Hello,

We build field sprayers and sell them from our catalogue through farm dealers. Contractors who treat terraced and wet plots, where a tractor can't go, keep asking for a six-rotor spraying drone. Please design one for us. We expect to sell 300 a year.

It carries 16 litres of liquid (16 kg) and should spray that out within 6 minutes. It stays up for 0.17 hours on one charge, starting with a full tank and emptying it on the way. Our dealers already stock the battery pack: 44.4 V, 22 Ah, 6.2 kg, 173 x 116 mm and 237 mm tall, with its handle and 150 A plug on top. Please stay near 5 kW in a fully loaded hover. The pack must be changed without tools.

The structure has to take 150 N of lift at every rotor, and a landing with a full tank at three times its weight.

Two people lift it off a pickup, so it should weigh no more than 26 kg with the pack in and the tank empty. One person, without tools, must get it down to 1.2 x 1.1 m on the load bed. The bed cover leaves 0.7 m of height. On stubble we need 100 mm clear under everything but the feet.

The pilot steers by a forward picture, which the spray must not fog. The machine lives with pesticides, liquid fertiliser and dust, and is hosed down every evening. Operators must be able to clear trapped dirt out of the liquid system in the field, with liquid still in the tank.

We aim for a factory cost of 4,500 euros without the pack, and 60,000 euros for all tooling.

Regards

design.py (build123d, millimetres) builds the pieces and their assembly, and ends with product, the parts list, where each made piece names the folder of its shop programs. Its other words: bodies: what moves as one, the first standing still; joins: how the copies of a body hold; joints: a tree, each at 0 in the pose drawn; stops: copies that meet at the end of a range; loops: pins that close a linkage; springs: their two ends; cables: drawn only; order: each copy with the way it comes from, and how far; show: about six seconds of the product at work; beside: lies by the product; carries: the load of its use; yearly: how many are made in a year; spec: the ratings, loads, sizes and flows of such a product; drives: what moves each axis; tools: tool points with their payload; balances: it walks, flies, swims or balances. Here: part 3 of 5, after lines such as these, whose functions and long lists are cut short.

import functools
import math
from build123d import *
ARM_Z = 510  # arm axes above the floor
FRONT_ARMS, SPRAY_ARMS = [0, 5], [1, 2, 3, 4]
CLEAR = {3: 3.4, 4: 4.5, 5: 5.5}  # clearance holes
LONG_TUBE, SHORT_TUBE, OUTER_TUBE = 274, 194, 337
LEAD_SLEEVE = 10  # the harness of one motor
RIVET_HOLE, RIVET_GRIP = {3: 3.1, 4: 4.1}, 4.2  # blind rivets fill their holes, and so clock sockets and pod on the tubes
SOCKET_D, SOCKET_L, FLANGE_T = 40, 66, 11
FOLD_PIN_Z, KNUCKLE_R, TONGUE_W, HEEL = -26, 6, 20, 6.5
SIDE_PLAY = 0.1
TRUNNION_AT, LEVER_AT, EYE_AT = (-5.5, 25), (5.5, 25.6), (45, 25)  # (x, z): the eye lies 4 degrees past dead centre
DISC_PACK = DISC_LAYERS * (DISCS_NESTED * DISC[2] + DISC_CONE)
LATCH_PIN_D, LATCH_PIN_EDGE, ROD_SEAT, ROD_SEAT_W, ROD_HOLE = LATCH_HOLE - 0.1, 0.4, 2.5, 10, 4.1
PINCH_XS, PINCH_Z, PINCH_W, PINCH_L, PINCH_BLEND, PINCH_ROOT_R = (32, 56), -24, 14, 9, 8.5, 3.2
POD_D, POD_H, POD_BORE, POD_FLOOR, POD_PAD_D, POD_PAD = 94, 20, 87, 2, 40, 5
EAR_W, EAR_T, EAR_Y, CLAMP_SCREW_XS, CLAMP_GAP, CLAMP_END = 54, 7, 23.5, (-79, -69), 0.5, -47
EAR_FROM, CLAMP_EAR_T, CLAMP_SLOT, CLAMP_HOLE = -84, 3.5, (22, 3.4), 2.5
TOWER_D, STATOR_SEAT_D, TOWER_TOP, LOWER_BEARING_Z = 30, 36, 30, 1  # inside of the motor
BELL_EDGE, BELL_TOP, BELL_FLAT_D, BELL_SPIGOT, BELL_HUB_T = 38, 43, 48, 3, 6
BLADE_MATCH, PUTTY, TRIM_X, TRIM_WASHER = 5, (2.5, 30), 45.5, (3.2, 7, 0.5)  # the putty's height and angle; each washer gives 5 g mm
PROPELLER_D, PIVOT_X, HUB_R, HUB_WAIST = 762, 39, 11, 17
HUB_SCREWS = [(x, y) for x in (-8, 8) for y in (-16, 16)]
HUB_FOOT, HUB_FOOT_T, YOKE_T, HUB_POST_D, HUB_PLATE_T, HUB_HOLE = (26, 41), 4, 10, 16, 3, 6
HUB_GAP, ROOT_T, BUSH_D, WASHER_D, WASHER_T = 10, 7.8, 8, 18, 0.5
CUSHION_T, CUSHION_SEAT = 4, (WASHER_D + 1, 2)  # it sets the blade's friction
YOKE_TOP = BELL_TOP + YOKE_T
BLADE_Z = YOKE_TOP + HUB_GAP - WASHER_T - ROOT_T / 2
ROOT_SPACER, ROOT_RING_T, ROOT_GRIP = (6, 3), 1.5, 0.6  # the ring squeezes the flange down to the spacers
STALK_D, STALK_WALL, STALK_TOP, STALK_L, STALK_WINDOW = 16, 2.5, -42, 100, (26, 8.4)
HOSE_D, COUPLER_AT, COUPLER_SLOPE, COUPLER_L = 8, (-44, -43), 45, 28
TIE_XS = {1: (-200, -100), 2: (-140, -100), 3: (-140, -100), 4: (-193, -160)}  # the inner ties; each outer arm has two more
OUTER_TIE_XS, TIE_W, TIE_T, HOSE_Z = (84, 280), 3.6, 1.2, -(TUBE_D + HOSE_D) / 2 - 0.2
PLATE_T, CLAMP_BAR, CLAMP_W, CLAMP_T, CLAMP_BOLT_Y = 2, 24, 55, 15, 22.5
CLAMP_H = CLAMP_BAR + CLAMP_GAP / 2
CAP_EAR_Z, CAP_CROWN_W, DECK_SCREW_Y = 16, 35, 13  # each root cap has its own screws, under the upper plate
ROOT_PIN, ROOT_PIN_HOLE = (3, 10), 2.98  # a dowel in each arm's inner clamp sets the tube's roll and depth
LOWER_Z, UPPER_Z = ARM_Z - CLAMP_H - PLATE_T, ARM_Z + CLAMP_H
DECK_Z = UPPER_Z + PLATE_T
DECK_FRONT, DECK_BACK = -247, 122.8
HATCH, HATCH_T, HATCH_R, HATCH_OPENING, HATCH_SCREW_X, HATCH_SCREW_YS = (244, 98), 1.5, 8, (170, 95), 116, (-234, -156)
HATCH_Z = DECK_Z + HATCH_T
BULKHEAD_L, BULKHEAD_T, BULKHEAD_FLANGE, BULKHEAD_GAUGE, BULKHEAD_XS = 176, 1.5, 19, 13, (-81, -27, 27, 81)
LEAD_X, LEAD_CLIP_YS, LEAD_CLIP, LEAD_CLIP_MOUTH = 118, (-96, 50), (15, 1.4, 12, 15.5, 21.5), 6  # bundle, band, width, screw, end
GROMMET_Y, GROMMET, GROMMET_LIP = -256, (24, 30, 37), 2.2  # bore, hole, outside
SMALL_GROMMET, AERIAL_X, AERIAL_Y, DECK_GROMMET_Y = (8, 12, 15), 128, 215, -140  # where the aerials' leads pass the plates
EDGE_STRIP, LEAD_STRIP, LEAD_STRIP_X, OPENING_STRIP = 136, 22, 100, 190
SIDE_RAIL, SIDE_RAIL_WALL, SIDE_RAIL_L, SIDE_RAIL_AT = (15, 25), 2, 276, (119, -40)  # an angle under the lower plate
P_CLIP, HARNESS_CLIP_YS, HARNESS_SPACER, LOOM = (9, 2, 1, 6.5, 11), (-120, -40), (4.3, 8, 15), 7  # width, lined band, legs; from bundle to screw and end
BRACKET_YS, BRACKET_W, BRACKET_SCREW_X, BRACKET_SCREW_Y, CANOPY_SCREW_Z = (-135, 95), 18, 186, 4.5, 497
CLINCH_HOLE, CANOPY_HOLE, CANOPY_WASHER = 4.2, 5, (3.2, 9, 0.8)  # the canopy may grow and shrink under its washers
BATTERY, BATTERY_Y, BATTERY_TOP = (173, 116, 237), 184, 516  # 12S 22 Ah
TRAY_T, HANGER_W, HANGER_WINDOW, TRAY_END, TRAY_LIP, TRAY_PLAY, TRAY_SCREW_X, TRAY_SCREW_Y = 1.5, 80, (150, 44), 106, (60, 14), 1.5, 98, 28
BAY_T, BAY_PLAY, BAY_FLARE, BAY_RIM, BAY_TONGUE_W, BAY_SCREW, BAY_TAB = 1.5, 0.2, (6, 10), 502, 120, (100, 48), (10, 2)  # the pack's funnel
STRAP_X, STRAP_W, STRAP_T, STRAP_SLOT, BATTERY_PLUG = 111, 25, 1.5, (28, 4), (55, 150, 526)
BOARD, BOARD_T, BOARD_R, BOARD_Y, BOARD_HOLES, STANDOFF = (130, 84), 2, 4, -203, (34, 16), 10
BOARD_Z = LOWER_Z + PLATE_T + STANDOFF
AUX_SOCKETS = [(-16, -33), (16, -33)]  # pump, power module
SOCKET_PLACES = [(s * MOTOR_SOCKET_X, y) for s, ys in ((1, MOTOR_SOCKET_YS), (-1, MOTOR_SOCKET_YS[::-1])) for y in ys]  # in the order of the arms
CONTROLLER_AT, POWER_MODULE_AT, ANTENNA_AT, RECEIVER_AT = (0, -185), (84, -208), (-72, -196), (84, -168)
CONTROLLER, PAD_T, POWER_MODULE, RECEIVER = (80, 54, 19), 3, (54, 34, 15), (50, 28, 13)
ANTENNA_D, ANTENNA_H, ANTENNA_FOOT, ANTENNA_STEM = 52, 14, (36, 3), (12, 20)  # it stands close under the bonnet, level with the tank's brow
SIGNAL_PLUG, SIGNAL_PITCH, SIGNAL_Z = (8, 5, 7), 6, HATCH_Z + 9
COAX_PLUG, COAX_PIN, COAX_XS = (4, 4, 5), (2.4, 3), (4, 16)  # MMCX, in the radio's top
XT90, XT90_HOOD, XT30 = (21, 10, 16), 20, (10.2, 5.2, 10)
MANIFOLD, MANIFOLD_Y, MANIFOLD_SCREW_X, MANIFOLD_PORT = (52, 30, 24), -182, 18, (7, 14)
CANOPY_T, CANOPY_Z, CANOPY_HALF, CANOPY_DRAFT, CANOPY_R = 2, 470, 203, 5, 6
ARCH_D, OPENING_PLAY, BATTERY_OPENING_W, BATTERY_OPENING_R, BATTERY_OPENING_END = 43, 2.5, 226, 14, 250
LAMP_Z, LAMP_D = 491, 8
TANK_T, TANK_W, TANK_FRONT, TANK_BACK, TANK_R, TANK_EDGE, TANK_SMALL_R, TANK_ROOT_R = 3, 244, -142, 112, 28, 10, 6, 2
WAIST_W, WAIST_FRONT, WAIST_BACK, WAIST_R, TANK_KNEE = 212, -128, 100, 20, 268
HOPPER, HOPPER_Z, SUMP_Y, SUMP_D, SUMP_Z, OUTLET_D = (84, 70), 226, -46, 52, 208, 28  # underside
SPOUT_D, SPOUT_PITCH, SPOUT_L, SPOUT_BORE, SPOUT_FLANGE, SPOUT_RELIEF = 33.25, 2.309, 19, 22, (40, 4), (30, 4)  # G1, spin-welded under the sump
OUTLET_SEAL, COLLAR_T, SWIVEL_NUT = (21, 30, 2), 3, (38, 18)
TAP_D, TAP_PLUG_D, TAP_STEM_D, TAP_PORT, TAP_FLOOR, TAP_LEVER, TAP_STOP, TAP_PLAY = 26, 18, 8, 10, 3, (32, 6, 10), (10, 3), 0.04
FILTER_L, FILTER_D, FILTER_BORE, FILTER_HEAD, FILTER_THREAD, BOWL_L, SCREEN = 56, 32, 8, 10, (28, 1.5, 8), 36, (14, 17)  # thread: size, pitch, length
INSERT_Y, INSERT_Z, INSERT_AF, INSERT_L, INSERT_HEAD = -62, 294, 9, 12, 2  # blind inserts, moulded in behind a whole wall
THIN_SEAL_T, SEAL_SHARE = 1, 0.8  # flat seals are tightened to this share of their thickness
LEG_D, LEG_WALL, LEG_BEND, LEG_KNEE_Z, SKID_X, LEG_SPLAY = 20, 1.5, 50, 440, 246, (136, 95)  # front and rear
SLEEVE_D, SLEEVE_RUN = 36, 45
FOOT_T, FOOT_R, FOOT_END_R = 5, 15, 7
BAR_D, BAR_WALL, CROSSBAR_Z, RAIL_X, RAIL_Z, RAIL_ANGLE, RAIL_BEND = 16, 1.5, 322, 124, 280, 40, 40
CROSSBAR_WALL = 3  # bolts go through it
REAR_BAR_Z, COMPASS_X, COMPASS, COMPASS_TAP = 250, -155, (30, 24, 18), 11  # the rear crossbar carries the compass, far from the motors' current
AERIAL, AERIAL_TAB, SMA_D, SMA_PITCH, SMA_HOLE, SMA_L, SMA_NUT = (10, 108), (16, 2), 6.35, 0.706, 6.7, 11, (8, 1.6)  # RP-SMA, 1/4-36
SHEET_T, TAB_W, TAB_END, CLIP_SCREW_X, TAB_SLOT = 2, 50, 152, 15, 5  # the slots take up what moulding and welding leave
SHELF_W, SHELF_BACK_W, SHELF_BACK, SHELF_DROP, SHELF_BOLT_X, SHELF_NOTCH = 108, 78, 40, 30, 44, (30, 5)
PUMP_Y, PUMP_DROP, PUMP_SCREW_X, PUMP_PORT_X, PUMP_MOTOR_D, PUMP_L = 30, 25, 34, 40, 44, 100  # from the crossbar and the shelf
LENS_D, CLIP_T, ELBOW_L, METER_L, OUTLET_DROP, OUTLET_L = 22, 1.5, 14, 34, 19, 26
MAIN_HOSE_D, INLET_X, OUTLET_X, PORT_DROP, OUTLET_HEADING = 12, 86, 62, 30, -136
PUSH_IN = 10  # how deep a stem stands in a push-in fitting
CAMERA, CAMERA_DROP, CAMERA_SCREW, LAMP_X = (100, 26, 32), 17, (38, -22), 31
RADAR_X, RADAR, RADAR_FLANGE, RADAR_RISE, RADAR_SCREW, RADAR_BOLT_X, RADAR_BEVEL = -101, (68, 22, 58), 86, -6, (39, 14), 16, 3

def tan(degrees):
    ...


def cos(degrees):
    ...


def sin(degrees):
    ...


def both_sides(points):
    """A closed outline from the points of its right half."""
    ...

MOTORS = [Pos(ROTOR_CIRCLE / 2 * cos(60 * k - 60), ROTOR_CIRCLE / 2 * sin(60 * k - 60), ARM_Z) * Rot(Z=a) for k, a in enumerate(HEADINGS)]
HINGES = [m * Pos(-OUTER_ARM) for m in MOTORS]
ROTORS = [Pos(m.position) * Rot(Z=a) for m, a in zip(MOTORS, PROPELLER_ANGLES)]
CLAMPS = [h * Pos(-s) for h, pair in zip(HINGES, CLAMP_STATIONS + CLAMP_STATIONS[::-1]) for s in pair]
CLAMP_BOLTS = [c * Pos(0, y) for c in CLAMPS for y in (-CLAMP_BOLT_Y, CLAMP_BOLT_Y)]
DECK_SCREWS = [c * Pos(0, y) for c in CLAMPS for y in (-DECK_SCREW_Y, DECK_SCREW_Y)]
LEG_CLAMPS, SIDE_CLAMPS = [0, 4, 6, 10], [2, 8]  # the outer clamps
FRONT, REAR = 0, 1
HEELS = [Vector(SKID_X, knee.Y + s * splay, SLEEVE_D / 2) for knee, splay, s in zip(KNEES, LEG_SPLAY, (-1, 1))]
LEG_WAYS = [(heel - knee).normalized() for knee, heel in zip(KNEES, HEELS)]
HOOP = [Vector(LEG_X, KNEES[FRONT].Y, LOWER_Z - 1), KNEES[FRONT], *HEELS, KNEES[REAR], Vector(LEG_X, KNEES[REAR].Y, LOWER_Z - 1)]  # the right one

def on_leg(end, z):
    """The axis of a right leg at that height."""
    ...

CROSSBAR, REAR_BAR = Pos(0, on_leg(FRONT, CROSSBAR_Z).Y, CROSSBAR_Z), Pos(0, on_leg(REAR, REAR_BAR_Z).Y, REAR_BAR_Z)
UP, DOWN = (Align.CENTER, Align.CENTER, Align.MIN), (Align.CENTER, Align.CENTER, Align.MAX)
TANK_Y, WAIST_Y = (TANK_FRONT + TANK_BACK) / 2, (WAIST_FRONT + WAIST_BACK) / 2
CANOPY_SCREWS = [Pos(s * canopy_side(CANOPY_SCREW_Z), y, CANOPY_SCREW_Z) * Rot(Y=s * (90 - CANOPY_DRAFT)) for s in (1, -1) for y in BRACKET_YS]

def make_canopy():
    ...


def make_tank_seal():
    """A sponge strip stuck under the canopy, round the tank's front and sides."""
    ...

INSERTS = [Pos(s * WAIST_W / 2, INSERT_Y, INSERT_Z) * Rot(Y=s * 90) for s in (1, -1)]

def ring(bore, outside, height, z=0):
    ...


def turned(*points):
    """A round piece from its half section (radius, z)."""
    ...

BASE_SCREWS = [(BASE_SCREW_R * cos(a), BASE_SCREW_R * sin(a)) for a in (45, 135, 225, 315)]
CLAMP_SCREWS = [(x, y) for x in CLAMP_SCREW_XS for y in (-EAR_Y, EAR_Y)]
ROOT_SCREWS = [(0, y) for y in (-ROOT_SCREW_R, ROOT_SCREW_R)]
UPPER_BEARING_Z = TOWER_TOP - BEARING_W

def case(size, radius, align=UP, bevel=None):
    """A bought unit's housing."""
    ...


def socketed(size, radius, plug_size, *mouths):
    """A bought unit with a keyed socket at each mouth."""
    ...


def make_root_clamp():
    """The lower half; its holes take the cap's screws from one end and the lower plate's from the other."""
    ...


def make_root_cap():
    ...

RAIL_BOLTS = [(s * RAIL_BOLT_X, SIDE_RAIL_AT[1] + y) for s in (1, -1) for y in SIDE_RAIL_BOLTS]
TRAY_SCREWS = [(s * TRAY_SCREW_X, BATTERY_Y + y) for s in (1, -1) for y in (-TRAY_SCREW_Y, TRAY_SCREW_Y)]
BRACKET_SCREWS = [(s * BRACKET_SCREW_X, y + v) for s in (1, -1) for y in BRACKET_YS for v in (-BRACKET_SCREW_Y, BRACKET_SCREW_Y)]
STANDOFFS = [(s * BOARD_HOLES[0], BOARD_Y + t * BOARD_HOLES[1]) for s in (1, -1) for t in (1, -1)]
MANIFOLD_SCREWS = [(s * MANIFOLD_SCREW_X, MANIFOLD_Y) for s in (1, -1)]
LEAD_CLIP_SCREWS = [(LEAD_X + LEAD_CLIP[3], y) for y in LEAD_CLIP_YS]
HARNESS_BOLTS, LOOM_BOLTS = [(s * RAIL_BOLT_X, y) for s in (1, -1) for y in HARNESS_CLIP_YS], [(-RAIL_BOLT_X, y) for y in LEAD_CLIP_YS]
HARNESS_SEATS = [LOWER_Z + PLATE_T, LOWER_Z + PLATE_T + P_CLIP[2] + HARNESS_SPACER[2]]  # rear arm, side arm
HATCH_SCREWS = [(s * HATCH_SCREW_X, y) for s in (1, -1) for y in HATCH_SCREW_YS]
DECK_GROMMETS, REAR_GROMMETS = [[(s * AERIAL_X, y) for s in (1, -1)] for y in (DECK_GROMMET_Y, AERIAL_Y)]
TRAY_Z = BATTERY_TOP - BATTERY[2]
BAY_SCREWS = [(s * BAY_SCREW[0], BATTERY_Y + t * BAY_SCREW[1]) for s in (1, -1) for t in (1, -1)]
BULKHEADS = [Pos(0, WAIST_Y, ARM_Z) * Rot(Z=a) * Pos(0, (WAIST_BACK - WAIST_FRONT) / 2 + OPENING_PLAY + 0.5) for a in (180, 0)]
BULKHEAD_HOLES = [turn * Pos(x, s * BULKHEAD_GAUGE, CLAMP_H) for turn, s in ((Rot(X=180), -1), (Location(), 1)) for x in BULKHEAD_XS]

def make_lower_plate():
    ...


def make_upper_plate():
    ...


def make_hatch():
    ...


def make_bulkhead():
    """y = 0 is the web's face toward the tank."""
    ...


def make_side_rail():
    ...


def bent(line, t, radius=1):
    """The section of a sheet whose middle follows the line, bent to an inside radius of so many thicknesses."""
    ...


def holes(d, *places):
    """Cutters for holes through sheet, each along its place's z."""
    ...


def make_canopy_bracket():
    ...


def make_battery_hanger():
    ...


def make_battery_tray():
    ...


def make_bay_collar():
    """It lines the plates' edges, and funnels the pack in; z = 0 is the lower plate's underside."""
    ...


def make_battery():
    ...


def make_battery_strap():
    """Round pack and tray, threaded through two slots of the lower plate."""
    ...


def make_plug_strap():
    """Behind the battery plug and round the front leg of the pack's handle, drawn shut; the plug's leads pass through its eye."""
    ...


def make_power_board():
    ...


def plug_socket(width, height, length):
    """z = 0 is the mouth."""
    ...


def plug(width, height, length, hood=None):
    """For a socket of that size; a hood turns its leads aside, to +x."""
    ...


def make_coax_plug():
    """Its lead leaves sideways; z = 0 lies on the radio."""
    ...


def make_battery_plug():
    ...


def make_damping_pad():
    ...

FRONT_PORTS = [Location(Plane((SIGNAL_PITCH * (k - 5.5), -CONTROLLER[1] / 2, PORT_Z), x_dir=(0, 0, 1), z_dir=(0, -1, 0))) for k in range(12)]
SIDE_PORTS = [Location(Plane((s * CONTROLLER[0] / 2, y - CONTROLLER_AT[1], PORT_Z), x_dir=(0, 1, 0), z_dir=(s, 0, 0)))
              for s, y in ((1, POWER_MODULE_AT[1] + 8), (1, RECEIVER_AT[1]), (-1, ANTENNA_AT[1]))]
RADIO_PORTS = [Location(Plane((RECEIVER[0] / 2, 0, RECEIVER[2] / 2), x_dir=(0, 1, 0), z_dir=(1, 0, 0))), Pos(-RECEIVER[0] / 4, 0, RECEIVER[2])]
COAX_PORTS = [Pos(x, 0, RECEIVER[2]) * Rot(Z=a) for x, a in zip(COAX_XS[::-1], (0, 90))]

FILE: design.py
def make_receiver():
    with BuildPart() as radio:
        add(socketed(RECEIVER, 3, SIGNAL_PLUG, *RADIO_PORTS))
        with Locations(*COAX_PORTS):
            Cylinder(COAX_PIN[0] / 2, COAX_PIN[1], align=DOWN, mode=Mode.SUBTRACT)
    return radio.part


def make_aerial_socket():
    """z = 0 lies on the tab; its lead is crimped in from above."""
    with BuildPart() as jack:
        add(turned((0, -SMA_L), (SMA_D / 2 - 0.5, -SMA_L), (SMA_D / 2, 0.5 - SMA_L), (SMA_D / 2, 0), (2.2, 0), (2.2, SMA_L), (0, SMA_L)))
        add(hexagon(SMA_NUT[0], 4, 2.5))
    return jack.part


def make_aerial():
    """z = 0 is its top."""
    r, length = AERIAL[0] / 2, AERIAL[1]
    return turned((SMA_D / 2, 0), (r, 0), (r, -24), (r - 0.5, -26), (r - 1, 2 - length), (r - 3, -length), (0, -length), (0, -8), (SMA_D / 2, -8))


def make_antenna():
    with BuildPart() as puck:
        with Locations((0, 0, ANTENNA_STEM[1])):
            Cylinder(ANTENNA_D / 2, ANTENNA_H, align=UP)
        fillet(puck.edges().sort_by(Axis.Z)[-1], 6)
        for d, height in (ANTENNA_FOOT, ANTENNA_STEM):
            Cylinder(d / 2, height, align=UP)
    return puck.part


def make_compass():
    """Its saddle lies on the rear crossbar, whose top is z = 0."""
    with BuildPart() as unit:
        with Locations((0, 0, -BAR_D / 4)):
            add(case(COMPASS, 4))
        with Locations(Pos(0, 0, -BAR_D / 2) * Rot(Y=90)):
            Cylinder(BAR_D / 2, 2 * COMPASS[0], mode=Mode.SUBTRACT)
        Cylinder(4 / 2, 2 * COMPASS_TAP, mode=Mode.SUBTRACT)  # M4
    return unit.part


def grommet(bore, hole, outside):
    """z = 0 is the plate's top."""
    with BuildPart() as piece:
        with Locations((0, 0, GROMMET_LIP / 2), (0, 0, -PLATE_T - GROMMET_LIP / 2)):
            Cylinder(outside / 2, GROMMET_LIP)
        fillet(piece.edges(), 0.4 * GROMMET_LIP)
        Cylinder(hole / 2, PLATE_T, align=DOWN)  # the groove that the plate sits in
        Cylinder(bore / 2, 8 * PLATE_T, mode=Mode.SUBTRACT)
        fillet([e for e in piece.edges().filter_by(GeomType.CIRCLE) if abs(e.radius - bore / 2) < 0.01], 0.2 * GROMMET_LIP)
    return piece.part


def edge_strip(length, t=PLATE_T):
    """On an edge of a plate, which lies toward +y."""
    with BuildPart() as strip:
        with BuildSketch(Plane.YZ) as section:
            with Locations((-1, -1)):
                Rectangle(5, t + 2, align=(Align.MIN, Align.MIN))
            fillet(section.vertices().group_by(Axis.X)[0], 1.5)
            Rectangle(5, t, align=(Align.MIN, Align.MIN), mode=Mode.SUBTRACT)
        extrude(amount=length / 2, both=True)
    return strip.part


def p_clip(bundle):
    """Drawn shut, band and lining as one, simplified; z = 0 is its foot, and the screw stands at x = 0."""
    width, band, legs, reach, end = P_CLIP
    with BuildPart() as clip:
        with BuildSketch(Plane.XZ):
            with Locations((-reach - bundle / 2, 0)):
                Rectangle(end + bundle / 2, legs, align=(Align.MIN, Align.MIN))
                with Locations((0, bundle / 2 + band)):
                    Circle(bundle / 2 + band)
                    Circle(bundle / 2, mode=Mode.SUBTRACT)
        extrude(amount=width / 2, both=True)
        add(holes(4.3, (0, 0)), mode=Mode.SUBTRACT)
    return clip.part


def make_lead_clip():
    """An open clip that the leads snap into; z = 0 is its foot."""
    bundle, band, width, screw_x, end = LEAD_CLIP
    with BuildPart() as clip:
        with BuildSketch(Plane.XZ):
            Rectangle(end, 2 * band, align=(Align.MIN, Align.MIN))
            with Locations((0, bundle / 2 + band)):
                Circle(bundle / 2 + band)
                Circle(bundle / 2, mode=Mode.SUBTRACT)
                Rectangle(LEAD_CLIP_MOUTH, bundle, align=(Align.CENTER, Align.MIN), mode=Mode.SUBTRACT)
        extrude(amount=width / 2, both=True)
        add(holes(5.3, (screw_x, 0)), mode=Mode.SUBTRACT)
    return clip.part


def make_status_lamp():
    return turned((0, -12), (LAMP_D / 2, -12), (LAMP_D / 2, 0), (5, 0), (5, 1), (3, 3), (0, 3.6))


# ---------------------------------------------------------------- landing gear and what it carries


def tube_along(points, radius, d, wall):
    with BuildPart() as tube:
        with BuildLine() as path:
            FilletPolyline(*points, radius=radius)
        with BuildSketch(Plane(points[0], z_dir=Vector(points[1]) - Vector(points[0]))):
            Circle(d / 2)
            Circle(d / 2 - wall, mode=Mode.SUBTRACT)
        sweep(path=path.wire())
    return tube.part


def other_hand(piece):
    with BuildPart() as mirrored:
        add(mirror(piece, Plane.YZ, mode=Mode.PRIVATE))
    return mirrored.part


def make_right_leg_hoop():
    return tube_along(HOOP, LEG_BEND, LEG_D, LEG_WALL)


def make_left_leg_hoop():
    return other_hand(make_right_leg_hoop())


def sided(vector, side):
    return Vector(side * vector.X, vector.Y, vector.Z)


def cope(end, z, side=1):
    """The leg that a bar's end is cut to."""
    return Solid.make_cylinder(LEG_D / 2, 4 * LEG_D, Plane(sided(on_leg(end, z) - LEG_WAYS[end] * 2 * LEG_D, side), z_dir=sided(LEG_WAYS[end], side)))


RAIL_ENDS = [on_leg(end, RAIL_Z) for end in (FRONT, REAR)]
RAIL_LINE = [RAIL_ENDS[FRONT], *[Vector(RAIL_X, p.Y + s * (p.X - RAIL_X) / tan(RAIL_ANGLE), RAIL_Z) for p, s in zip(RAIL_ENDS, (1, -1))],
             RAIL_ENDS[REAR]]
CROSSBAR_HALF, REAR_BAR_HALF = on_leg(FRONT, CROSSBAR_Z).X, on_leg(REAR, REAR_BAR_Z).X
CROSSBAR_BOLTS = [-SHELF_BOLT_X, SHELF_BOLT_X, RADAR_X - RADAR_BOLT_X, RADAR_X + RADAR_BOLT_X]


def make_right_tank_rail():
    with BuildPart() as rail:
        add(tube_along(RAIL_LINE, RAIL_BEND, BAR_D, BAR_WALL))
        add([cope(end, RAIL_Z) for end in (FRONT, REAR)], mode=Mode.SUBTRACT)
    return rail.part


def make_left_tank_rail():
    return other_hand(make_right_tank_rail())


def crossbar(end, place, wall, bolts):
    z = place.position.Z
    with BuildPart() as bar:
        with BuildSketch(Plane.YZ):
            Circle(BAR_D / 2)
            Circle(BAR_D / 2 - wall, mode=Mode.SUBTRACT)
        extrude(amount=on_leg(end, z).X, both=True)
        add([place.inverse() * cope(end, z, side) for side in (1, -1)], mode=Mode.SUBTRACT)
        with Locations(*[(x, 0) for x in bolts]):
            Cylinder(CLEAR[4] / 2, 2 * BAR_D, mode=Mode.SUBTRACT)
    return bar.part


def make_crossbar():
    return crossbar(FRONT, CROSSBAR, CROSSBAR_WALL, CROSSBAR_BOLTS)


def make_rear_crossbar():
    return crossbar(REAR, REAR_BAR, BAR_WALL, [COMPASS_X])


def make_aerial_tab():
    """Its straight edge is welded to the back of the rear crossbar; the origin lies in its hole."""
    with BuildPart() as tab:
        with BuildSketch():
            Circle(AERIAL_TAB[0] / 2)
            Rectangle(AERIAL_TAB[0], AERIAL_Y - REAR_BAR.position.Y - BAR_D / 2, align=(Align.CENTER, Align.MAX))
            Circle(SMA_HOLE / 2, mode=Mode.SUBTRACT)
        extrude(amount=AERIAL_TAB[1])
    return tab.part


def make_leg_flange():
    with BuildPart() as foot:
        lean = math.degrees(math.asin((FOOT_R - FOOT_END_R) / CLAMP_BOLT_Y))
        flank = [(FOOT_END_R * cos(lean), -CLAMP_BOLT_Y - FOOT_END_R * sin(lean)), (FOOT_R * cos(lean), -FOOT_R * sin(lean))]
        with BuildSketch():
            Circle(FOOT_R)
            Polygon(*both_sides(flank + [(x, -y) for x, y in flank[::-1]]), align=None)
            with Locations((0, -CLAMP_BOLT_Y), (0, CLAMP_BOLT_Y)):
                Circle(FOOT_END_R)
                Circle(CLEAR[5] / 2, mode=Mode.SUBTRACT)
            Circle(LEG_D / 2 + 0.1, mode=Mode.SUBTRACT)
        extrude(amount=-FOOT_T)
    return foot.part


SKID_WAYS = [Vector(0, 1, 0), Vector(0, -1, 0)]  # from each heel


def foot_sleeve(end):
    angle = SKID_WAYS[end].get_angle(-LEG_WAYS[end])
    run = LEG_BEND / tan(angle / 2) + SLEEVE_RUN
    return tube_along([(run, 0, 0), (0, 0, 0), (run * cos(angle), run * sin(angle), 0)], LEG_BEND, SLEEVE_D, (SLEEVE_D - LEG_D) / 2)


TAB_X, TAB_Z = WAIST_W / 2 + INSERT_HEAD + SHEET_T / 2, RAIL_Z - BAR_D / 2 - SHEET_T / 2
TAB_LINE = [(TAB_END, TAB_Z), (TAB_X, TAB_Z), (TAB_X, INSERT_Z + 10)]


def make_tank_tab():
    with BuildPart() as tab:
        extrude(Plane.XZ * bent(TAB_LINE, SHEET_T), amount=TAB_W / 2, both=True)
        for d, place in ((5, Pos(TAB_X, 0, INSERT_Z) * Rot(Y=90)), (4, Pos(RAIL_X + CLIP_SCREW_X, 0, TAB_Z))):
            with BuildSketch(Plane(place)):
                SlotCenterToCenter(TAB_SLOT, CLEAR[d])
            extrude(amount=SHEET_T, both=True, mode=Mode.SUBTRACT)
    return tab.part


def make_rail_clip():
    with BuildPart() as clip:
        with BuildSketch(Plane.XZ):
            Circle(BAR_D / 2 + CLIP_T)
            Rectangle(BAR_D + 2 * CLIP_T, BAR_D / 2 + CLIP_T, align=(Align.CENTER, Align.MAX), mode=Mode.SUBTRACT)
            Rectangle(BAR_D / 2 + CLIP_T, BAR_D / 2, align=(Align.MIN, Align.MAX))
            Rectangle(BAR_D / 2, BAR_D / 2, align=(Align.MIN, Align.MAX), mode=Mode.SUBTRACT)
            with Locations((BAR_D / 2, -BAR_D / 2)):
                Rectangle(CLIP_SCREW_X - 2, CLIP_T, align=(Align.MIN, Align.MIN))
            Circle(BAR_D / 2, mode=Mode.SUBTRACT)
        extrude(amount=6, both=True)
        add(holes(CLEAR[4], (CLIP_SCREW_X, 0, -BAR_D / 2)), mode=Mode.SUBTRACT)
    return clip.part


def make_tank_insert():
    """z = 0 is the tank's wall; the grooves round its shank are left off."""
    with BuildPart() as insert:
        with BuildSketch():
            RegularPolygon(INSERT_AF / 2, 6, major_radius=False)
        extrude(amount=-INSERT_L)
        with Locations((0, 0, INSERT_HEAD)):
            Cylinder(0.75 * INSERT_AF, INSERT_HEAD, align=DOWN)
            Cylinder(5 / 2, INSERT_L, align=DOWN, mode=Mode.SUBTRACT)  # M5
    return insert.part


SHELF_FRONT = -BAR_D / 2 - 2 - SHEET_T / 2
SHELF_LINE = [(SHELF_BACK, (BAR_D + SHEET_T) / 2), (SHELF_FRONT, (BAR_D + SHEET_T) / 2), (SHELF_FRONT, -SHELF_DROP)]
SHELF_CUT = [(SHELF_W / 2, SHELF_BACK - 26), (SHELF_BACK_W / 2, SHELF_BACK), (SHELF_NOTCH[0] / 2, SHELF_BACK),
             (SHELF_NOTCH[0] / 2 - SHELF_NOTCH[1], SHELF_BACK - SHELF_NOTCH[1])]


def make_pump_shelf():
    with BuildPart() as shelf:
        extrude(Plane.YZ * bent(SHELF_LINE, SHEET_T), amount=SHELF_W / 2, both=True)
        with BuildSketch():
            Polygon(*both_sides([(SHELF_W / 2, 2 * SHELF_FRONT), *SHELF_CUT]), align=None)
        extrude(amount=2 * SHELF_DROP, both=True, mode=Mode.INTERSECT)
        add(holes(CLEAR[4], *[(s * x, y, BAR_D / 2) for s in (-1, 1) for x, y in ((SHELF_BOLT_X, 0), (PUMP_SCREW_X, PUMP_Y))]), mode=Mode.SUBTRACT)
        add(holes(CLEAR[3], *[Pos(s * CAMERA_SCREW[0], SHELF_FRONT, CAMERA_SCREW[1]) * Rot(X=90) for s in (-1, 1)]), mode=Mode.SUBTRACT)
    return shelf.part


RADAR_Y = SHELF_FRONT - 1
RADAR_LINE = [(BAR_D / 2 + 1, -(BAR_D + SHEET_T) / 2), (RADAR_Y, -(BAR_D + SHEET_T) / 2), (RADAR_Y, RADAR_RISE + RADAR[2] / 2)]
RADAR_HOLES = [Pos(s * RADAR_SCREW[0], RADAR_Y, RADAR_RISE + RADAR_SCREW[1]) * Rot(X=90) for s in (-1, 1)]


def make_radar_bracket():
    with BuildPart() as bracket:
        extrude(Plane.YZ * bent(RADAR_LINE, SHEET_T), amount=RADAR_FLANGE / 2 + 2.5, both=True)
        add(holes(CLEAR[4], *[(s * RADAR_BOLT_X, 0, -BAR_D / 2) for s in (-1, 1)]), mode=Mode.SUBTRACT)
        add(holes(CLINCH_HOLE, *RADAR_HOLES), mode=Mode.SUBTRACT)
    return bracket.part


def make_radar():
    """It looks along z."""
    with BuildPart() as radar:
        add(case((RADAR[0], RADAR[2], RADAR[1]), 7, bevel=RADAR_BEVEL))
        add(case((RADAR_FLANGE, RADAR[2] - 6, 4), 4))
        with Locations(*[(s * RADAR_SCREW[0], RADAR_SCREW[1]) for s in (-1, 1)]):
            Cylinder(CLEAR[3] / 2, 10, mode=Mode.SUBTRACT)
    return radar.part

def make_camera():
    """It looks along z."""
    with BuildPart() as camera:
        add(case((CAMERA[0], CAMERA[2], CAMERA[1]), 12))
        with Locations((0, -4, CAMERA[1])):
            Cylinder(10, 6, align=UP)
            with Locations((0, 0, 6)):
                Cone(4, 8, 3, align=DOWN, mode=Mode.SUBTRACT)
        with Locations((-LAMP_X, 0, CAMERA[1]), (LAMP_X, 0, CAMERA[1])):
            Cylinder(LENS_D / 2, 3, align=DOWN, mode=Mode.SUBTRACT)
        with Locations(*[(s * CAMERA_SCREW[0], CAMERA_SCREW[1] + CAMERA_DROP) for s in (-1, 1)]):
            Cylinder(3 / 2, 8, align=UP, mode=Mode.SUBTRACT)  # M3
    return camera.part


def make_lamp_lens():
    with BuildPart() as lens:
        Cylinder(LENS_D / 2, 5, align=UP)
        fillet(lens.edges().sort_by(Axis.Z)[-1], 2)
    return lens.part


PUMP_ROTOR_Y = PUMP_Y + 52


def make_pump():
    """z = 0 is the face of its feet."""
    with BuildPart() as pump:
        with Locations((0, PUMP_Y)):
            Box(2 * PUMP_SCREW_X + 10, 20, 10, align=DOWN)
        with Locations(Pos(0, PUMP_Y - 18, -PUMP_DROP - 3) * Rot(X=-90)):
            add(case((50, 50, 44), 8))
        with Locations(Pos(0, PUMP_Y - 18, -PUMP_DROP) * Rot(X=-90)):
            add(turned((0, 40), (PUMP_MOTOR_D / 2, 40), (PUMP_MOTOR_D / 2, PUMP_L - 3), (PUMP_MOTOR_D / 2 - 3, PUMP_L), (0, PUMP_L)))
        with Locations(Pos(0, PUMP_Y, -PORT_DROP) * Rot(Y=90)):
            Cylinder(5, 2 * PUMP_PORT_X)
            Cylinder(3.5, 2 * PUMP_PORT_X, mode=Mode.SUBTRACT)
        with Locations(Pos(0, PUMP_ROTOR_Y, -PUMP_DROP) * Rot(X=-90)):
            Cylinder(12.5, 37, mode=Mode.SUBTRACT)
            Cylinder(3.02, 52.2, mode=Mode.SUBTRACT)
            Cylinder(1.5, PUMP_L, align=UP, mode=Mode.SUBTRACT)  # its breather
        with Locations((-PUMP_SCREW_X, PUMP_Y), (PUMP_SCREW_X, PUMP_Y)):
            Cylinder(4 / 2, 10, align=DOWN, mode=Mode.SUBTRACT)  # M4
    return pump.part


def make_pump_rotor():
    return turned((0, -26), (3, -26), (3, -18), (12, -18), (12, 18), (3, 18), (3, 26), (0, 26))


def elbow(reach):
    """A push-in elbow on a pump port, which lies along x; its hose leaves toward +y."""
    with BuildPart() as fitting:
        with Locations(Pos(PUMP_PORT_X - 12) * Rot(Y=90)):
            Cylinder(7.5, reach - PUMP_PORT_X + 12, align=UP)
        with Locations(Pos(reach) * Rot(X=-90)):
            add(turned((0, -9), (6, -9), (9, -6), (9, ELBOW_L), (0, ELBOW_L)))
            Cylinder(MAIN_HOSE_D / 2, ELBOW_L, align=UP, mode=Mode.SUBTRACT)
            Cylinder(4, 8, mode=Mode.SUBTRACT)
        with Locations(Rot(Y=90)):
            Cylinder(5, PUMP_PORT_X, align=UP, mode=Mode.SUBTRACT)
            Cylinder(3.5, reach, align=UP, mode=Mode.SUBTRACT)
    return fitting.part


def make_flow_meter():
    """Its stem stands in the inlet elbow; it lies along y."""
    with BuildPart() as meter:
        with Locations(Rot(X=-90)):
            Cylinder(MAIN_HOSE_D / 2, PUSH_IN, align=DOWN)
            Cylinder(8.5, METER_L, align=UP)
        with Locations((-4, METER_L / 2 - 2, -10)):
            add(case((28, 28, 24), 12))
        with Locations(Rot(X=-90)):
            Cylinder(4, 4 * METER_L, mode=Mode.SUBTRACT)
    return meter.part


def make_main_collar():
    return ring(MAIN_HOSE_D, MAIN_HOSE_D + 6, 6)


SPOUT_OUTSIDE = [(SPOUT_D / 2 - 1.5, -SPOUT_L), (SPOUT_D / 2, 1.5 - SPOUT_L), (SPOUT_D / 2, -SPOUT_FLANGE[1]), (SPOUT_FLANGE[0] / 2, -SPOUT_FLANGE[1])]
SPOUT_PILOT = [(OUTLET_D / 2 - 1, TANK_T), (OUTLET_D / 2 - 0.2, TANK_T - 0.8), (OUTLET_D / 2 - 0.2, 0), (SPOUT_FLANGE[0] / 2, 0)]
SPOUT_INSIDE = [(SPOUT_BORE / 2 + 0.5, -SPOUT_L), (SPOUT_BORE / 2, 0.5 - SPOUT_L), (SPOUT_BORE / 2, TANK_T)]
SPOUT_THREAD_TOP = -SPOUT_FLANGE[1] - SPOUT_RELIEF[1]


def make_tank_connector():
    """z = 0 is the sump's underside."""
    with BuildPart() as spout:
        add(turned(*SPOUT_OUTSIDE, *SPOUT_PILOT[::-1], *SPOUT_INSIDE[::-1]))
        add(ring(SPOUT_RELIEF[0], SPOUT_FLANGE[0], SPOUT_RELIEF[1], SPOUT_THREAD_TOP), mode=Mode.SUBTRACT)
    return spout.part


TAP_TOP, TAP_BOTTOM = TAP_PLUG_D / 2 - OUTLET_DROP, -TAP_PLUG_D / 2 - OUTLET_DROP - TAP_FLOOR  # of the plug, and of the body


def make_outlet_tap():
    """z = 0 is its collar's face, under the seal; its push-in outlet points to +x."""
    with BuildPart() as body:
        add(turned((0, 0), (OUTLET_SEAL[1] / 2, 0), (OUTLET_SEAL[1] / 2, -COLLAR_T), (11, -COLLAR_T), (11, TAP_TOP + 2), (TAP_D / 2, TAP_TOP + 2),
                   (TAP_D / 2, TAP_BOTTOM), (0, TAP_BOTTOM)))
        with Locations(Pos(OUTLET_L, 0, -OUTLET_DROP) * Rot(Y=90)):
            Cylinder(8.8, OUTLET_L, align=DOWN)
            Cylinder(MAIN_HOSE_D / 2, PUSH_IN, align=DOWN, mode=Mode.SUBTRACT)
            Cylinder(TAP_PORT / 2, OUTLET_L, align=DOWN, mode=Mode.SUBTRACT)
        Cylinder(7, OUTLET_DROP, align=DOWN, mode=Mode.SUBTRACT)
        with Locations((0, 0, -OUTLET_DROP)):
            Cylinder((TAP_PLUG_D + TAP_PLAY) / 2, TAP_PLUG_D + TAP_PLAY, mode=Mode.SUBTRACT)
            Cylinder((TAP_STEM_D + TAP_PLAY) / 2, TAP_D, align=DOWN, mode=Mode.SUBTRACT)
        beside_lever = (TAP_LEVER[1] + TAP_STOP[1]) / 2
        with Locations((-TAP_STOP[0], beside_lever, TAP_BOTTOM), (beside_lever, -TAP_STOP[0], TAP_BOTTOM)):  # open and shut
            Cylinder(TAP_STOP[1] / 2, 4, align=DOWN)
    return body.part


def make_tap_plug():
    """Drawn open, its lever in line with the outlet."""
    with BuildPart() as plug_:
        with Locations((0, 0, -OUTLET_DROP)):
            Cylinder(TAP_PLUG_D / 2, TAP_PLUG_D)
            Cylinder(TAP_STEM_D / 2, TAP_PLUG_D, align=DOWN)
            Cylinder(TAP_PORT / 2, TAP_D, rotation=(0, 90, 0), align=UP, mode=Mode.SUBTRACT)
        with Locations((0, 0, TAP_TOP)):
            Cylinder(7, TAP_PLUG_D - TAP_FLOOR, align=DOWN, mode=Mode.SUBTRACT)
        with BuildSketch(Plane.XY.offset(TAP_BOTTOM - 0.2)):
            Circle(TAP_STEM_D / 2 + 2)
            SlotOverall(*TAP_LEVER[:2], align=(Align.MAX, Align.CENTER))
        extrude(amount=-TAP_LEVER[2])
    return plug_.part


def make_tap_nut():
    """It turns on the tap, which keeps its heading; z = 0 is the collar's face."""
    with BuildPart() as nut:
        with Locations((0, 0, -2 * COLLAR_T)):
            add(hexagon(SWIVEL_NUT[0], 22.4, SWIVEL_NUT[1]))
        with Locations((0, 0, -COLLAR_T)):
            Cylinder(SPOUT_D / 2, SWIVEL_NUT[1], align=UP, mode=Mode.SUBTRACT)  # G1
    return nut.part


def make_filter_head():
    """Its stem, at -x, stands in the tap. The liquid goes down round the screen, and leaves from inside it."""
    size, _, length = FILTER_THREAD
    with BuildPart() as head:
        Cylinder(FILTER_D / 2, 2 * FILTER_HEAD)
        chamfer(head.edges().sort_by(Axis.Z)[-1], 1)
        with Locations((0, 0, -FILTER_HEAD)):
            Cylinder(size / 2, length, align=DOWN)
        Cylinder(8.8, FILTER_L, rotation=(0, 90, 0))
        with Locations(Pos(-FILTER_L / 2 - PUSH_IN) * Rot(Y=90)):
            Cylinder(MAIN_HOSE_D / 2, PUSH_IN, align=UP)
            Cylinder(FILTER_BORE / 2, PUSH_IN + (FILTER_L - SCREEN[1]) / 2, align=UP, mode=Mode.SUBTRACT)
        with Locations(Pos(FILTER_L / 2) * Rot(Y=90)):
            Cylinder(MAIN_HOSE_D / 2, PUSH_IN, align=DOWN, mode=Mode.SUBTRACT)
            Cylinder(FILTER_BORE / 2, FILTER_L / 2, align=DOWN, mode=Mode.SUBTRACT)
        with BuildSketch(Plane.XY.offset(FILTER_BORE / 2)):
            Circle(size / 2 - 1.5)
            Circle(SCREEN[1] / 2, mode=Mode.SUBTRACT)
            Rectangle(size, size, align=(Align.MIN, Align.CENTER), mode=Mode.SUBTRACT)
            Circle(SCREEN[0] / 2)
        extrude(amount=-BOWL_L, mode=Mode.SUBTRACT)
    return head.part


def make_filter_bowl():
    """z = 0 is its rim; its O-ring is not drawn."""
    r, (size, _, length) = FILTER_D / 2, FILTER_THREAD
    with BuildPart() as bowl:
        add(turned((size / 2, 0), (r, 0), (r, 3 - BOWL_L), (r - 3, -BOWL_L), (0, -BOWL_L), (0, 2 - BOWL_L), (size / 2 - 2, 2 - BOWL_L),
                   (size / 2, 4 - BOWL_L)))
        with PolarLocations(r, 6):  # grip ribs
            Cylinder(1.2, 2 * length, align=DOWN)
    return bowl.part


def make_filter_screen():
    """It is held between the head and the bowl's floor, where z = 0 lies. The mesh in its windows is not drawn."""
    height = BOWL_L - 2 - FILTER_THREAD[2]
    with BuildPart() as cage:
        add(ring(*SCREEN, height))
        with PolarLocations(SCREEN[0] / 2, 4):
            with Locations((0, 0, height / 2)):
                Box(SCREEN[0] / 2, FILTER_BORE, height - 6, mode=Mode.SUBTRACT)
    return cage.part


def make_manifold():
    """One hose in from below, two out at each side."""
    with BuildPart() as block:
        add(case(MANIFOLD, 3, DOWN))
        with Locations(*[Pos(0, s * MANIFOLD_PORT[0], -MANIFOLD_PORT[1]) * Rot(Y=90) for s in (-1, 1)]):
            Cylinder(HOSE_D / 2, MANIFOLD[0], mode=Mode.SUBTRACT)
        with Locations((0, 0, -MANIFOLD[2])):
            Cylinder(MAIN_HOSE_D / 2, MANIFOLD[2] - 8, align=UP, mode=Mode.SUBTRACT)
        with Locations((-MANIFOLD_SCREW_X, 0), (MANIFOLD_SCREW_X, 0)):
            Cylinder(3 / 2, 8, align=DOWN, mode=Mode.SUBTRACT)  # M3
    return block.part


# ---------------------------------------------------------------- standard parts


def key_socket(across, top, depth):
    with BuildPart() as socket_:
        with BuildSketch(Plane.XY.offset(top)):
            RegularPolygon(across / 2, 6, major_radius=False)
        extrude(amount=-depth)
    return socket_.part


@functools.cache
def screw(standard, d, length):
    """ISO4762 cap screws and ISO7380 button heads."""
    head, high, key = {"ISO4762": {3: (5.5, 3, 2.5), 4: (7, 4, 3), 5: (8.5, 5, 4)},
                       "ISO7380": {3: (5.7, 1.65, 2), 4: (7.6, 2.2, 2.5), 5: (9.5, 2.75, 3)}}[standard][d]
    crown = [(head / 2, 0.9 * high), (0.45 * head, high)] if standard == "ISO4762" else [(head / 2, 0.15 * high), (0.455 * head, 0.4 * high),
        (0.65 * key, high)]
    with BuildPart() as piece:
        add(turned((0, -length), (0.38 * d, -length), (d / 2, 0.12 * d - length), (d / 2, 0), (head / 2, 0), *crown, (0, high)))
        add(key_socket(key, high, 0.55 * high), mode=Mode.SUBTRACT)
    return piece.part


@functools.cache
def lock_nut(d):
    across, flats, high = {3: (5.5, 2.4, 4), 4: (7, 3.2, 5), 5: (8, 4.7, 6.2)}[d]
    with BuildPart() as nut:
        with BuildSketch():
            RegularPolygon(across / 2, 6, major_radius=False)
        extrude(amount=flats)
        with Locations((0, 0, flats)):
            Cone(0.47 * across, 0.4 * across, high - flats, align=UP)
        Cylinder(d / 2, high, align=UP, mode=Mode.SUBTRACT)
    return nut.part


def shoulder_screw(d, length, size, reach, neck, head, key):
    """z = 0 is the shoulder's end; neck and head are (diameter, length)."""
    top = length + head[1]
    with BuildPart() as piece:
        add(turned((0, -reach), (size / 2, -reach), (size / 2, -neck[1]), (neck[0] / 2, -neck[1]), (neck[0] / 2, 0), (d / 2, 0), (d / 2, length),
                   (head[0] / 2, length), (head[0] / 2, top - 0.5), (head[0] / 2 - 0.5, top), (0, top)))
        add(key_socket(key, top, head[1] / 2), mode=Mode.SUBTRACT)
    return piece.part


def make_lever_screw():
    return shoulder_screw(5, 6, 4, 8, (3, 2), (9, 4), 2.5)


def make_fold_pin():
    return shoulder_screw(6, SOCKET_D + 0.1, 5, 9.5, (3.86, 2.4), (10, 4.5), 3)  # ISO 7379


def blind_rivet(d):
    """Drawn set, with what stays of its mandrel; z = 0 lies under the head."""
    head, crown, end = 1.05 * d, 0.42 * d, -RIVET_GRIP - d
    return turned((0, 0.3 * crown), (0.3 * d, 0.3 * crown), (0.3 * d, crown), (0.65 * head, 0.8 * crown), (head, 0.35 * crown), (head, 0), (d / 2, 0),
                  (d / 2, -RIVET_GRIP), (0.72 * d, -RIVET_GRIP - 0.3 * d), (0.54 * d, end), (0.3 * d, end - 0.4 * d), (0, end - 0.4 * d))


def dowel(d, length):
    edge = d / 10
    return turned((0, 0), (d / 2 - edge, 0), (d / 2, edge), (d / 2, length - edge), (d / 2 - edge, length), (0, length))


def make_set_screw():
    """z = 0 is its nylon tip."""
    with BuildPart() as piece:
        add(turned((0, 0), (0.75, 0), (0.75, 0.75), (1.5, 0.75), (1.5, 8), (0, 8)))
        add(key_socket(1.5, 8, 1.8), mode=Mode.SUBTRACT)
    return piece.part


def make_clinch_nut():
    return turned((1.5, -0.9), (CLINCH_HOLE / 2, -0.9), (CLINCH_HOLE / 2, 0), (3.15, 0), (3.15, 1.5), (1.5, 1.5))


def hexagon(across, bore, height):
    """A spacer or a thin panel nut."""
    with BuildPart() as piece:
        with BuildSketch():
            RegularPolygon(across / 2, 6, major_radius=False)
            Circle(bore / 2, mode=Mode.SUBTRACT)
        extrude(amount=height)
    return piece.part


# ---------------------------------------------------------------- where the copies stand


def each_side(x, y, z):
    return [Pos(0, y) * Rot(Z=a) * Pos(x, 0, z) for a in (0, 180)]


FLIP, ALONG_Y, AGAINST_Y = Rot(X=180), Rot(X=-90), Rot(X=90)
SLEEVES = [[Location(Plane(sided(HEELS[end], s), x_dir=SKID_WAYS[end], z_dir=SKID_WAYS[end].cross(-sided(LEG_WAYS[end], s)))) for s in (1, -1)]
           for end in (FRONT, REAR)]
PLAIN_BOLTS = [b for k, b in enumerate(CLAMP_BOLTS) if k // 2 not in LEG_CLAMPS]
LEG_BOLTS = [b for k, b in enumerate(CLAMP_BOLTS) if k // 2 in LEG_CLAMPS]
LONG_ARMS = [k for k in range(6) if k not in FRONT_ARMS]
PIVOTS = [r * Rot(Z=a) * Pos(PIVOT_X, 0, BLADE_Z) for r in ROTORS for a in (0, 180)]
SEATS = [p * Pos(0, 0, YOKE_TOP - CUSHION_SEAT[1] - BLADE_Z) for p in PIVOTS]
STALKS = [MOTORS[k] for k in SPRAY_ARMS]
ROOT_RING_Z = -POD_H - ROOT_SPACER[1] - ROOT_RING_T
TUBE_MOUTHS = [-FLANGE_T - (SHORT_TUBE if k in FRONT_ARMS else LONG_TUBE) for k in range(6)]
COUPLERS = [m * Pos(COUPLER_AT[0], 0, COUPLER_AT[1]) * Rot(Y=90 + COUPLER_SLOPE) for m in STALKS]
TIES = [HINGES[k] * Pos(x) for k in SPRAY_ARMS for x in (*TIE_XS[k], *OUTER_TIE_XS)]
NOZZLES = [m * Pos(0, 0, STALK_TOP - STALK_L) for m in STALKS]
FOLD_PINS = [h * Pos(0, SOCKET_D / 2 + SIDE_PLAY, FOLD_PIN_Z) * AGAINST_Y for h in HINGES]
SPRING_SEATS = [h * Pos(EYE_AT[0] + ROD_SEAT, 0, EYE_AT[1]) * Rot(Y=90) for h in HINGES]
BULKHEAD_BOLTS = sorted((b * hole for b in BULKHEADS for hole in BULKHEAD_HOLES), key=lambda place: place.position.Z > ARM_Z)  # lower ones first
PUMP = CROSSBAR * Pos(0, 0, BAR_D / 2)
PORTS = PUMP * Pos(0, PUMP_Y, -PORT_DROP)
METER = PORTS * Pos(-INLET_X, ELBOW_L)
CAMERA_BACK = CROSSBAR * Pos(0, SHELF_FRONT - SHEET_T / 2, -CAMERA_DROP) * AGAINST_Y
RADAR_BACK = CROSSBAR * Pos(RADAR_X, RADAR_Y - SHEET_T / 2, RADAR_RISE) * AGAINST_Y
COMPASS_SEAT = REAR_BAR * Pos(COMPASS_X, 0, BAR_D / 2)
SPOUT_END = Pos(0, SUMP_Y, SUMP_Z - SPOUT_L)
OUTLET = SPOUT_END * Pos(0, 0, -SEAL_SHARE * OUTLET_SEAL[2]) * Rot(Z=OUTLET_HEADING)
FILTER = OUTLET * Pos(OUTLET_L + FILTER_L / 2, 0, -OUTLET_DROP)
BOWL = FILTER * Pos(0, 0, -FILTER_HEAD)
BOARD_TOP = BOARD_Z + BOARD_T
MOTOR_SOCKETS = [Pos(x, BOARD_Y + y, BOARD_TOP + XT90[2]) * Rot(Z=180 * (x < 0)) for x, y in SOCKET_PLACES]
AUX_MOUTHS = [Pos(x, BOARD_Y + y, BOARD_TOP + XT30[2]) for x, y in AUX_SOCKETS]
BATTERY_MOUTH = Location(Plane(BATTERY_PLUG, x_dir=(0, 1, 0), z_dir=(1, 0, 0)))
CONTROLLER_SEAT, RADIO_SEAT = Pos(*CONTROLLER_AT, HATCH_Z + PAD_T), Pos(*RECEIVER_AT, HATCH_Z)
SIGNAL_MOUTHS = [CONTROLLER_SEAT * port for port in FRONT_PORTS + SIDE_PORTS] + [RADIO_SEAT * port for port in RADIO_PORTS]
AERIAL_SEATS = [Pos(x, y, REAR_BAR_Z + AERIAL_TAB[1] / 2) for x, y in REAR_GROMMETS]
HARNESS_CLIPS = [Pos(x, y, z) * Rot(Z=180 * (x < 0)) for z in HARNESS_SEATS for x, y in HARNESS_BOLTS]  # lower ones first
BOOTS = [place for h, x in zip(HINGES, TUBE_MOUTHS) for place in (h * Pos(x) * Rot(Y=-90), h * Pos(FLANGE_T + OUTER_TUBE) * Rot(Y=90))]
TRIMS = [r * Pos(s * TRIM_X, 0, BELL_TOP) * FLIP for r in ROTORS for s in (1, -1)]

# name: standard, diameter, length, and the place of each copy; a screw in metal that has no lock nut takes thread locker
SCREWS = {
    "Clamp bolt": ("ISO4762", 5, 25, [b * Pos(0, 0, CAP_EAR_Z) for b in CLAMP_BOLTS]),
    "Floor screw": ("ISO7380", 5, 12, [b * Pos(0, 0, LOWER_Z - ARM_Z) * FLIP for b in PLAIN_BOLTS]),
    "Leg bolt": ("ISO4762", 5, 16, [b * Pos(0, 0, LOWER_Z - FOOT_T - ARM_Z) * FLIP for b in LEG_BOLTS]),
    "Deck screw": ("ISO7380", 5, 10, [b * Pos(0, 0, DECK_Z - ARM_Z) for b in DECK_SCREWS]),
    "Bulkhead screw": ("ISO7380", 3, 6, [b * Pos(0, 0, PLATE_T) for b in BULKHEAD_BOLTS]),
    "Bay screw": ("ISO7380", 3, 10, [Pos(x, y, LOWER_Z + PLATE_T + BAY_TAB[1]) for x, y in BAY_SCREWS]),
    "Compass bolt": ("ISO7380", 4, 25, [COMPASS_SEAT * Pos(0, 0, -BAR_D) * FLIP]),
    "Side rail bolt": ("ISO7380", 4, 10, [Pos(x, y, LOWER_Z + PLATE_T) for x, y in RAIL_BOLTS if (x, y) not in HARNESS_BOLTS]),
    "Harness bolt": ("ISO7380", 4, 30, [Pos(x, y, HARNESS_SEATS[1] + P_CLIP[2]) for x, y in HARNESS_BOLTS]),
    "Loom bolt": ("ISO7380", 4, 10, [Pos(x, y, DECK_Z) for x, y in LOOM_BOLTS]),
    "Hatch screw": ("ISO7380", 3, 6, [Pos(x, y, HATCH_Z) for x, y in HATCH_SCREWS]),
    "Tray bolt": ("ISO7380", 4, 10,
                  [Pos(x, y, LOWER_Z + PLATE_T) for x, y in TRAY_SCREWS] + [Pos(x, y, TRAY_Z - TRAY_T) * FLIP for x, y in TRAY_SCREWS]),
    "Bracket screw": ("ISO7380", 3, 8, [Pos(x, y, LOWER_Z + PLATE_T + SHEET_T) for x, y in BRACKET_SCREWS]),
    "Lead clip bolt": ("ISO7380", 5, 12, [Pos(x, y, DECK_Z) for x, y in LEAD_CLIP_SCREWS]),
    "Board screw": ("ISO7380", 3, 6, [Pos(x, y, LOWER_Z) * FLIP for x, y in STANDOFFS] + [Pos(x, y, BOARD_TOP) for x, y in STANDOFFS]),
    "Manifold screw": ("ISO7380", 3, 8, [Pos(x, y, LOWER_Z + PLATE_T) for x, y in MANIFOLD_SCREWS]),
    "Canopy screw": ("ISO7380", 3, 8, [c * Pos(0, 0, CANOPY_WASHER[2]) for c in CANOPY_SCREWS]),
    "Crossbar bolt": ("ISO7380", 4, 25,
                      [CROSSBAR * Pos(x, 0, BAR_D / 2 + SHEET_T) for x in CROSSBAR_BOLTS[:2]] + [CROSSBAR * Pos(x, 0, BAR_D / 2)
                          for x in CROSSBAR_BOLTS[2:]]),
    "Pump screw": ("ISO7380", 4, 10, [PUMP * Pos(s * PUMP_SCREW_X, PUMP_Y, SHEET_T) for s in (-1, 1)]),
    "Camera screw": ("ISO7380", 3, 8, [CAMERA_BACK * Pos(s * CAMERA_SCREW[0], CAMERA_SCREW[1] + CAMERA_DROP, -SHEET_T) * FLIP for s in (-1, 1)]),
    "Radar screw": ("ISO7380", 3, 8, [RADAR_BACK * Pos(s * RADAR_SCREW[0], RADAR_SCREW[1], 4) for s in (-1, 1)]),
    "Tank screw": ("ISO7380", 5, 12, [i * Pos(0, 0, INSERT_HEAD + SHEET_T) for i in INSERTS]),
    "Clip bolt": ("ISO7380", 4, 10, each_side(RAIL_X + CLIP_SCREW_X, INSERT_Y, RAIL_Z - BAR_D / 2 + CLIP_T)),
    "Pull rod": ("ISO4762", 4, 65, [seat * Pos(0, 0, DISC_PACK) for seat in SPRING_SEATS]),
    "Pinch screw": ("ISO4762", 3, 14, [h * Pos(s * x, -PINCH_W / 2, PINCH_Z) * AGAINST_Y for h in HINGES for s in (-1, 1) for x in PINCH_XS]),
    "Pod screw": ("ISO4762", 3, 10, [m * Pos(x, y, CLAMP_GAP + CLAMP_EAR_T) for m in MOTORS for x, y in CLAMP_SCREWS]),
    "Motor screw": ("ISO7380", 3, 22, [m * Pos(x, y, -POD_H) * FLIP for m in MOTORS for x, y in BASE_SCREWS]),
    "Hub screw": ("ISO4762", 3, 10, [r * Pos(x, y, BELL_TOP + HUB_FOOT_T) for r in ROTORS for x, y in HUB_SCREWS]),
    "Blade bolt": ("ISO7380", 5, 22, [p * Pos(0, 0, CUSHION_SEAT[1] + HUB_GAP + HUB_PLATE_T) for p in SEATS]),
    "Trim screw": ("ISO7380", 3, 6, [place * Pos(0, 0, TRIM_WASHER[2]) for place in TRIMS]),
    "Stalk screw": ("ISO7380", 3, 8, [m * Pos(x, y, ROOT_RING_Z) * FLIP for m in STALKS for x, y in ROOT_SCREWS]),
}
# name: the screws that it goes on, and the grip of each
NUTS = {
    "Bay nut": ("Bay screw", [PLATE_T + BAY_TAB[1]] * 4),
    "Side rail nut": ("Side rail bolt", [PLATE_T + SIDE_RAIL_WALL] * (len(RAIL_BOLTS) - len(HARNESS_BOLTS))),
    "Harness nut": ("Harness bolt", [2 * P_CLIP[2] + HARNESS_SPACER[2] + PLATE_T + SIDE_RAIL_WALL] * len(HARNESS_BOLTS)),
    "Loom nut": ("Loom bolt", [PLATE_T + P_CLIP[2]] * len(LOOM_BOLTS)),
    "Tray nut": ("Tray bolt", [PLATE_T + TRAY_T] * 4 + [2 * TRAY_T] * 4),
    "Bracket nut": ("Bracket screw", [PLATE_T + SHEET_T] * 8),
    "Lead clip nut": ("Lead clip bolt", [PLATE_T + 2 * LEAD_CLIP[1]] * 2),
    "Crossbar nut": ("Crossbar bolt", [BAR_D + SHEET_T] * 4),
    "Clip nut": ("Clip bolt", [CLIP_T + SHEET_T] * 2),
}


def copies(piece, places):
    return [place * piece for place in places]


def screws(name):
    *size, places = SCREWS[name]
    return copies(screw(*size), places)


def nuts(name):
    bolt, grips = NUTS[name]
    return copies(lock_nut(SCREWS[bolt][1]), [place * Pos(0, 0, -grip) * FLIP for place, grip in zip(SCREWS[bolt][3], grips)])


if __name__ == "__main__":
    bearing_places = [m * Pos(0, 0, z) for m in MOTORS for z in (LOWER_BEARING_Z, UPPER_BEARING_Z)]
    clinch_places = ([c * Pos(0, 0, -CANOPY_T - SHEET_T) * FLIP for c in CANOPY_SCREWS]
                     + [CROSSBAR * Pos(RADAR_X) * h * Pos(0, 0, -SHEET_T / 2) * FLIP for h in RADAR_HOLES])
    assembly = Compound(children=[
        Pos(0, 0, LOWER_Z) * make_lower_plate(),  # Lower plate-1
        Pos(0, 0, UPPER_Z) * make_upper_plate(),  # Upper plate-1
        *copies(make_clinch_nut(), [Pos(x, y, UPPER_Z) * FLIP for x, y in HATCH_SCREWS]),  # Hatch nut
        Pos(0, 0, DECK_Z) * make_hatch(),  # Hatch-1
        *copies(make_root_clamp(), [c * FLIP for c in CLAMPS]),  # Root clamp
        *copies(make_root_cap(), CLAMPS),  # Root cap
        *copies(dowel(*ROOT_PIN), [c * Pos(0, 0, -CLAMP_H) for c in CLAMPS[1::2]]),  # Root pin
        *copies(make_bulkhead(), BULKHEADS),  # Bulkhead
        *copies(make_clinch_nut(), [b * Pos(0, 0, -BULKHEAD_T) * FLIP for b in BULKHEAD_BOLTS]),  # Bulkhead nut
        Pos(0, BATTERY_Y, LOWER_Z) * make_bay_collar(),  # Bay collar-1
        *copies(make_side_rail(), [place * FLIP for place in each_side(*SIDE_RAIL_AT, LOWER_Z)]),  # Side rail
        *copies(make_canopy_bracket(), [Pos(0, y) * Rot(Z=a) for a in (0, 180) for y in BRACKET_YS]),  # Canopy bracket
        *copies(make_battery_hanger(), each_side(0, BATTERY_Y, 0)),  # Battery hanger
        Pos(0, BATTERY_Y, TRAY_Z) * make_battery_tray(),  # Battery tray-1
        Pos(0, BATTERY_Y, TRAY_Z) * make_battery(),  # Battery-1
        Pos(0, BATTERY_Y) * make_battery_strap(),  # Battery strap-1
        BATTERY_MOUTH * make_battery_plug(),  # Battery plug-1
        Location() * make_plug_strap(),  # Plug strap-1
        *copies(hexagon(5.5, 3, STANDOFF), [Pos(x, y, LOWER_Z + PLATE_T) for x, y in STANDOFFS]),  # Standoff
        Pos(0, BOARD_Y, BOARD_Z) * make_power_board(),  # Power board-1
        *copies(plug_socket(*XT90), MOTOR_SOCKETS),  # Motor socket
        *copies(plug(*XT90, XT90_HOOD), MOTOR_SOCKETS),  # Motor plug
        *copies(plug_socket(*XT30), AUX_MOUTHS),  # Auxiliary socket
        *copies(plug(*XT30), AUX_MOUTHS),  # Auxiliary plug
        Pos(0, GROMMET_Y, LOWER_Z + PLATE_T) * grommet(*GROMMET),  # Grommet-1
        *copies(grommet(*SMALL_GROMMET), [Pos(x, y, LOWER_Z + PLATE_T) for x, y in REAR_GROMMETS] + [Pos(x, y, DECK_Z) for x, y in DECK_GROMMETS]),  # Small grommet
        Pos(0, DECK_FRONT, DECK_Z) * edge_strip(EDGE_STRIP, HATCH_T),  # Edge strip-1

        *copies(edge_strip(OPENING_STRIP), [place * Rot(Z=-90) for place in each_side(WAIST_W / 2 + OPENING_PLAY, WAIST_Y, LOWER_Z)]),  # Opening strip
        Pos(LEAD_STRIP_X, DECK_BACK, UPPER_Z) * Rot(Z=180) * edge_strip(LEAD_STRIP),  # Lead strip-1
        *copies(make_lead_clip(), [Pos(LEAD_X, y, UPPER_Z) * FLIP for y in LEAD_CLIP_YS]),  # Lead clip
        *copies(p_clip(LEAD_SLEEVE), HARNESS_CLIPS),  # Harness clip
        *copies(ring(*HARNESS_SPACER), [Pos(x, y, HARNESS_SEATS[0] + P_CLIP[2]) for x, y in HARNESS_BOLTS]),  # Harness spacer
        *copies(p_clip(LOOM), [Pos(x, y, UPPER_Z) * Rot(Y=180) for x, y in LOOM_BOLTS]),  # Loom clip
        Pos(*CONTROLLER_AT, HATCH_Z) * make_damping_pad(),  # Damping pad-1
        CONTROLLER_SEAT * socketed(CONTROLLER, 4, SIGNAL_PLUG, *FRONT_PORTS, *SIDE_PORTS),  # Flight controller-1
        Pos(*POWER_MODULE_AT, HATCH_Z) * case(POWER_MODULE, 3),  # Power module-1
        RADIO_SEAT * make_receiver(),  # Receiver-1
        *copies(plug(*SIGNAL_PLUG), SIGNAL_MOUTHS),  # Signal plug
        *copies(make_coax_plug(), [RADIO_SEAT * port for port in COAX_PORTS]),  # Coax plug
        *copies(make_aerial_tab(), [seat * Pos(0, 0, -AERIAL_TAB[1]) for seat in AERIAL_SEATS]),  # Aerial tab
        *copies(make_aerial_socket(), AERIAL_SEATS),  # Aerial socket
        *copies(hexagon(SMA_NUT[0], SMA_D, SMA_NUT[1]), [seat * Pos(0, 0, -AERIAL_TAB[1] - SMA_NUT[1]) for seat in AERIAL_SEATS]),  # Aerial nut
        *copies(make_aerial(), [seat * Pos(0, 0, -AERIAL_TAB[1] - SMA_NUT[1]) for seat in AERIAL_SEATS]),  # Aerial
        COMPASS_SEAT * make_compass(),  # Compass-1
        Pos(*ANTENNA_AT, HATCH_Z) * make_antenna(),  # Satellite antenna-1
        Location() * make_canopy(),  # Canopy-1
        Location() * make_tank_seal(),  # Tank seal-1
        *copies(ring(*CANOPY_WASHER), CANOPY_SCREWS),  # Canopy washer
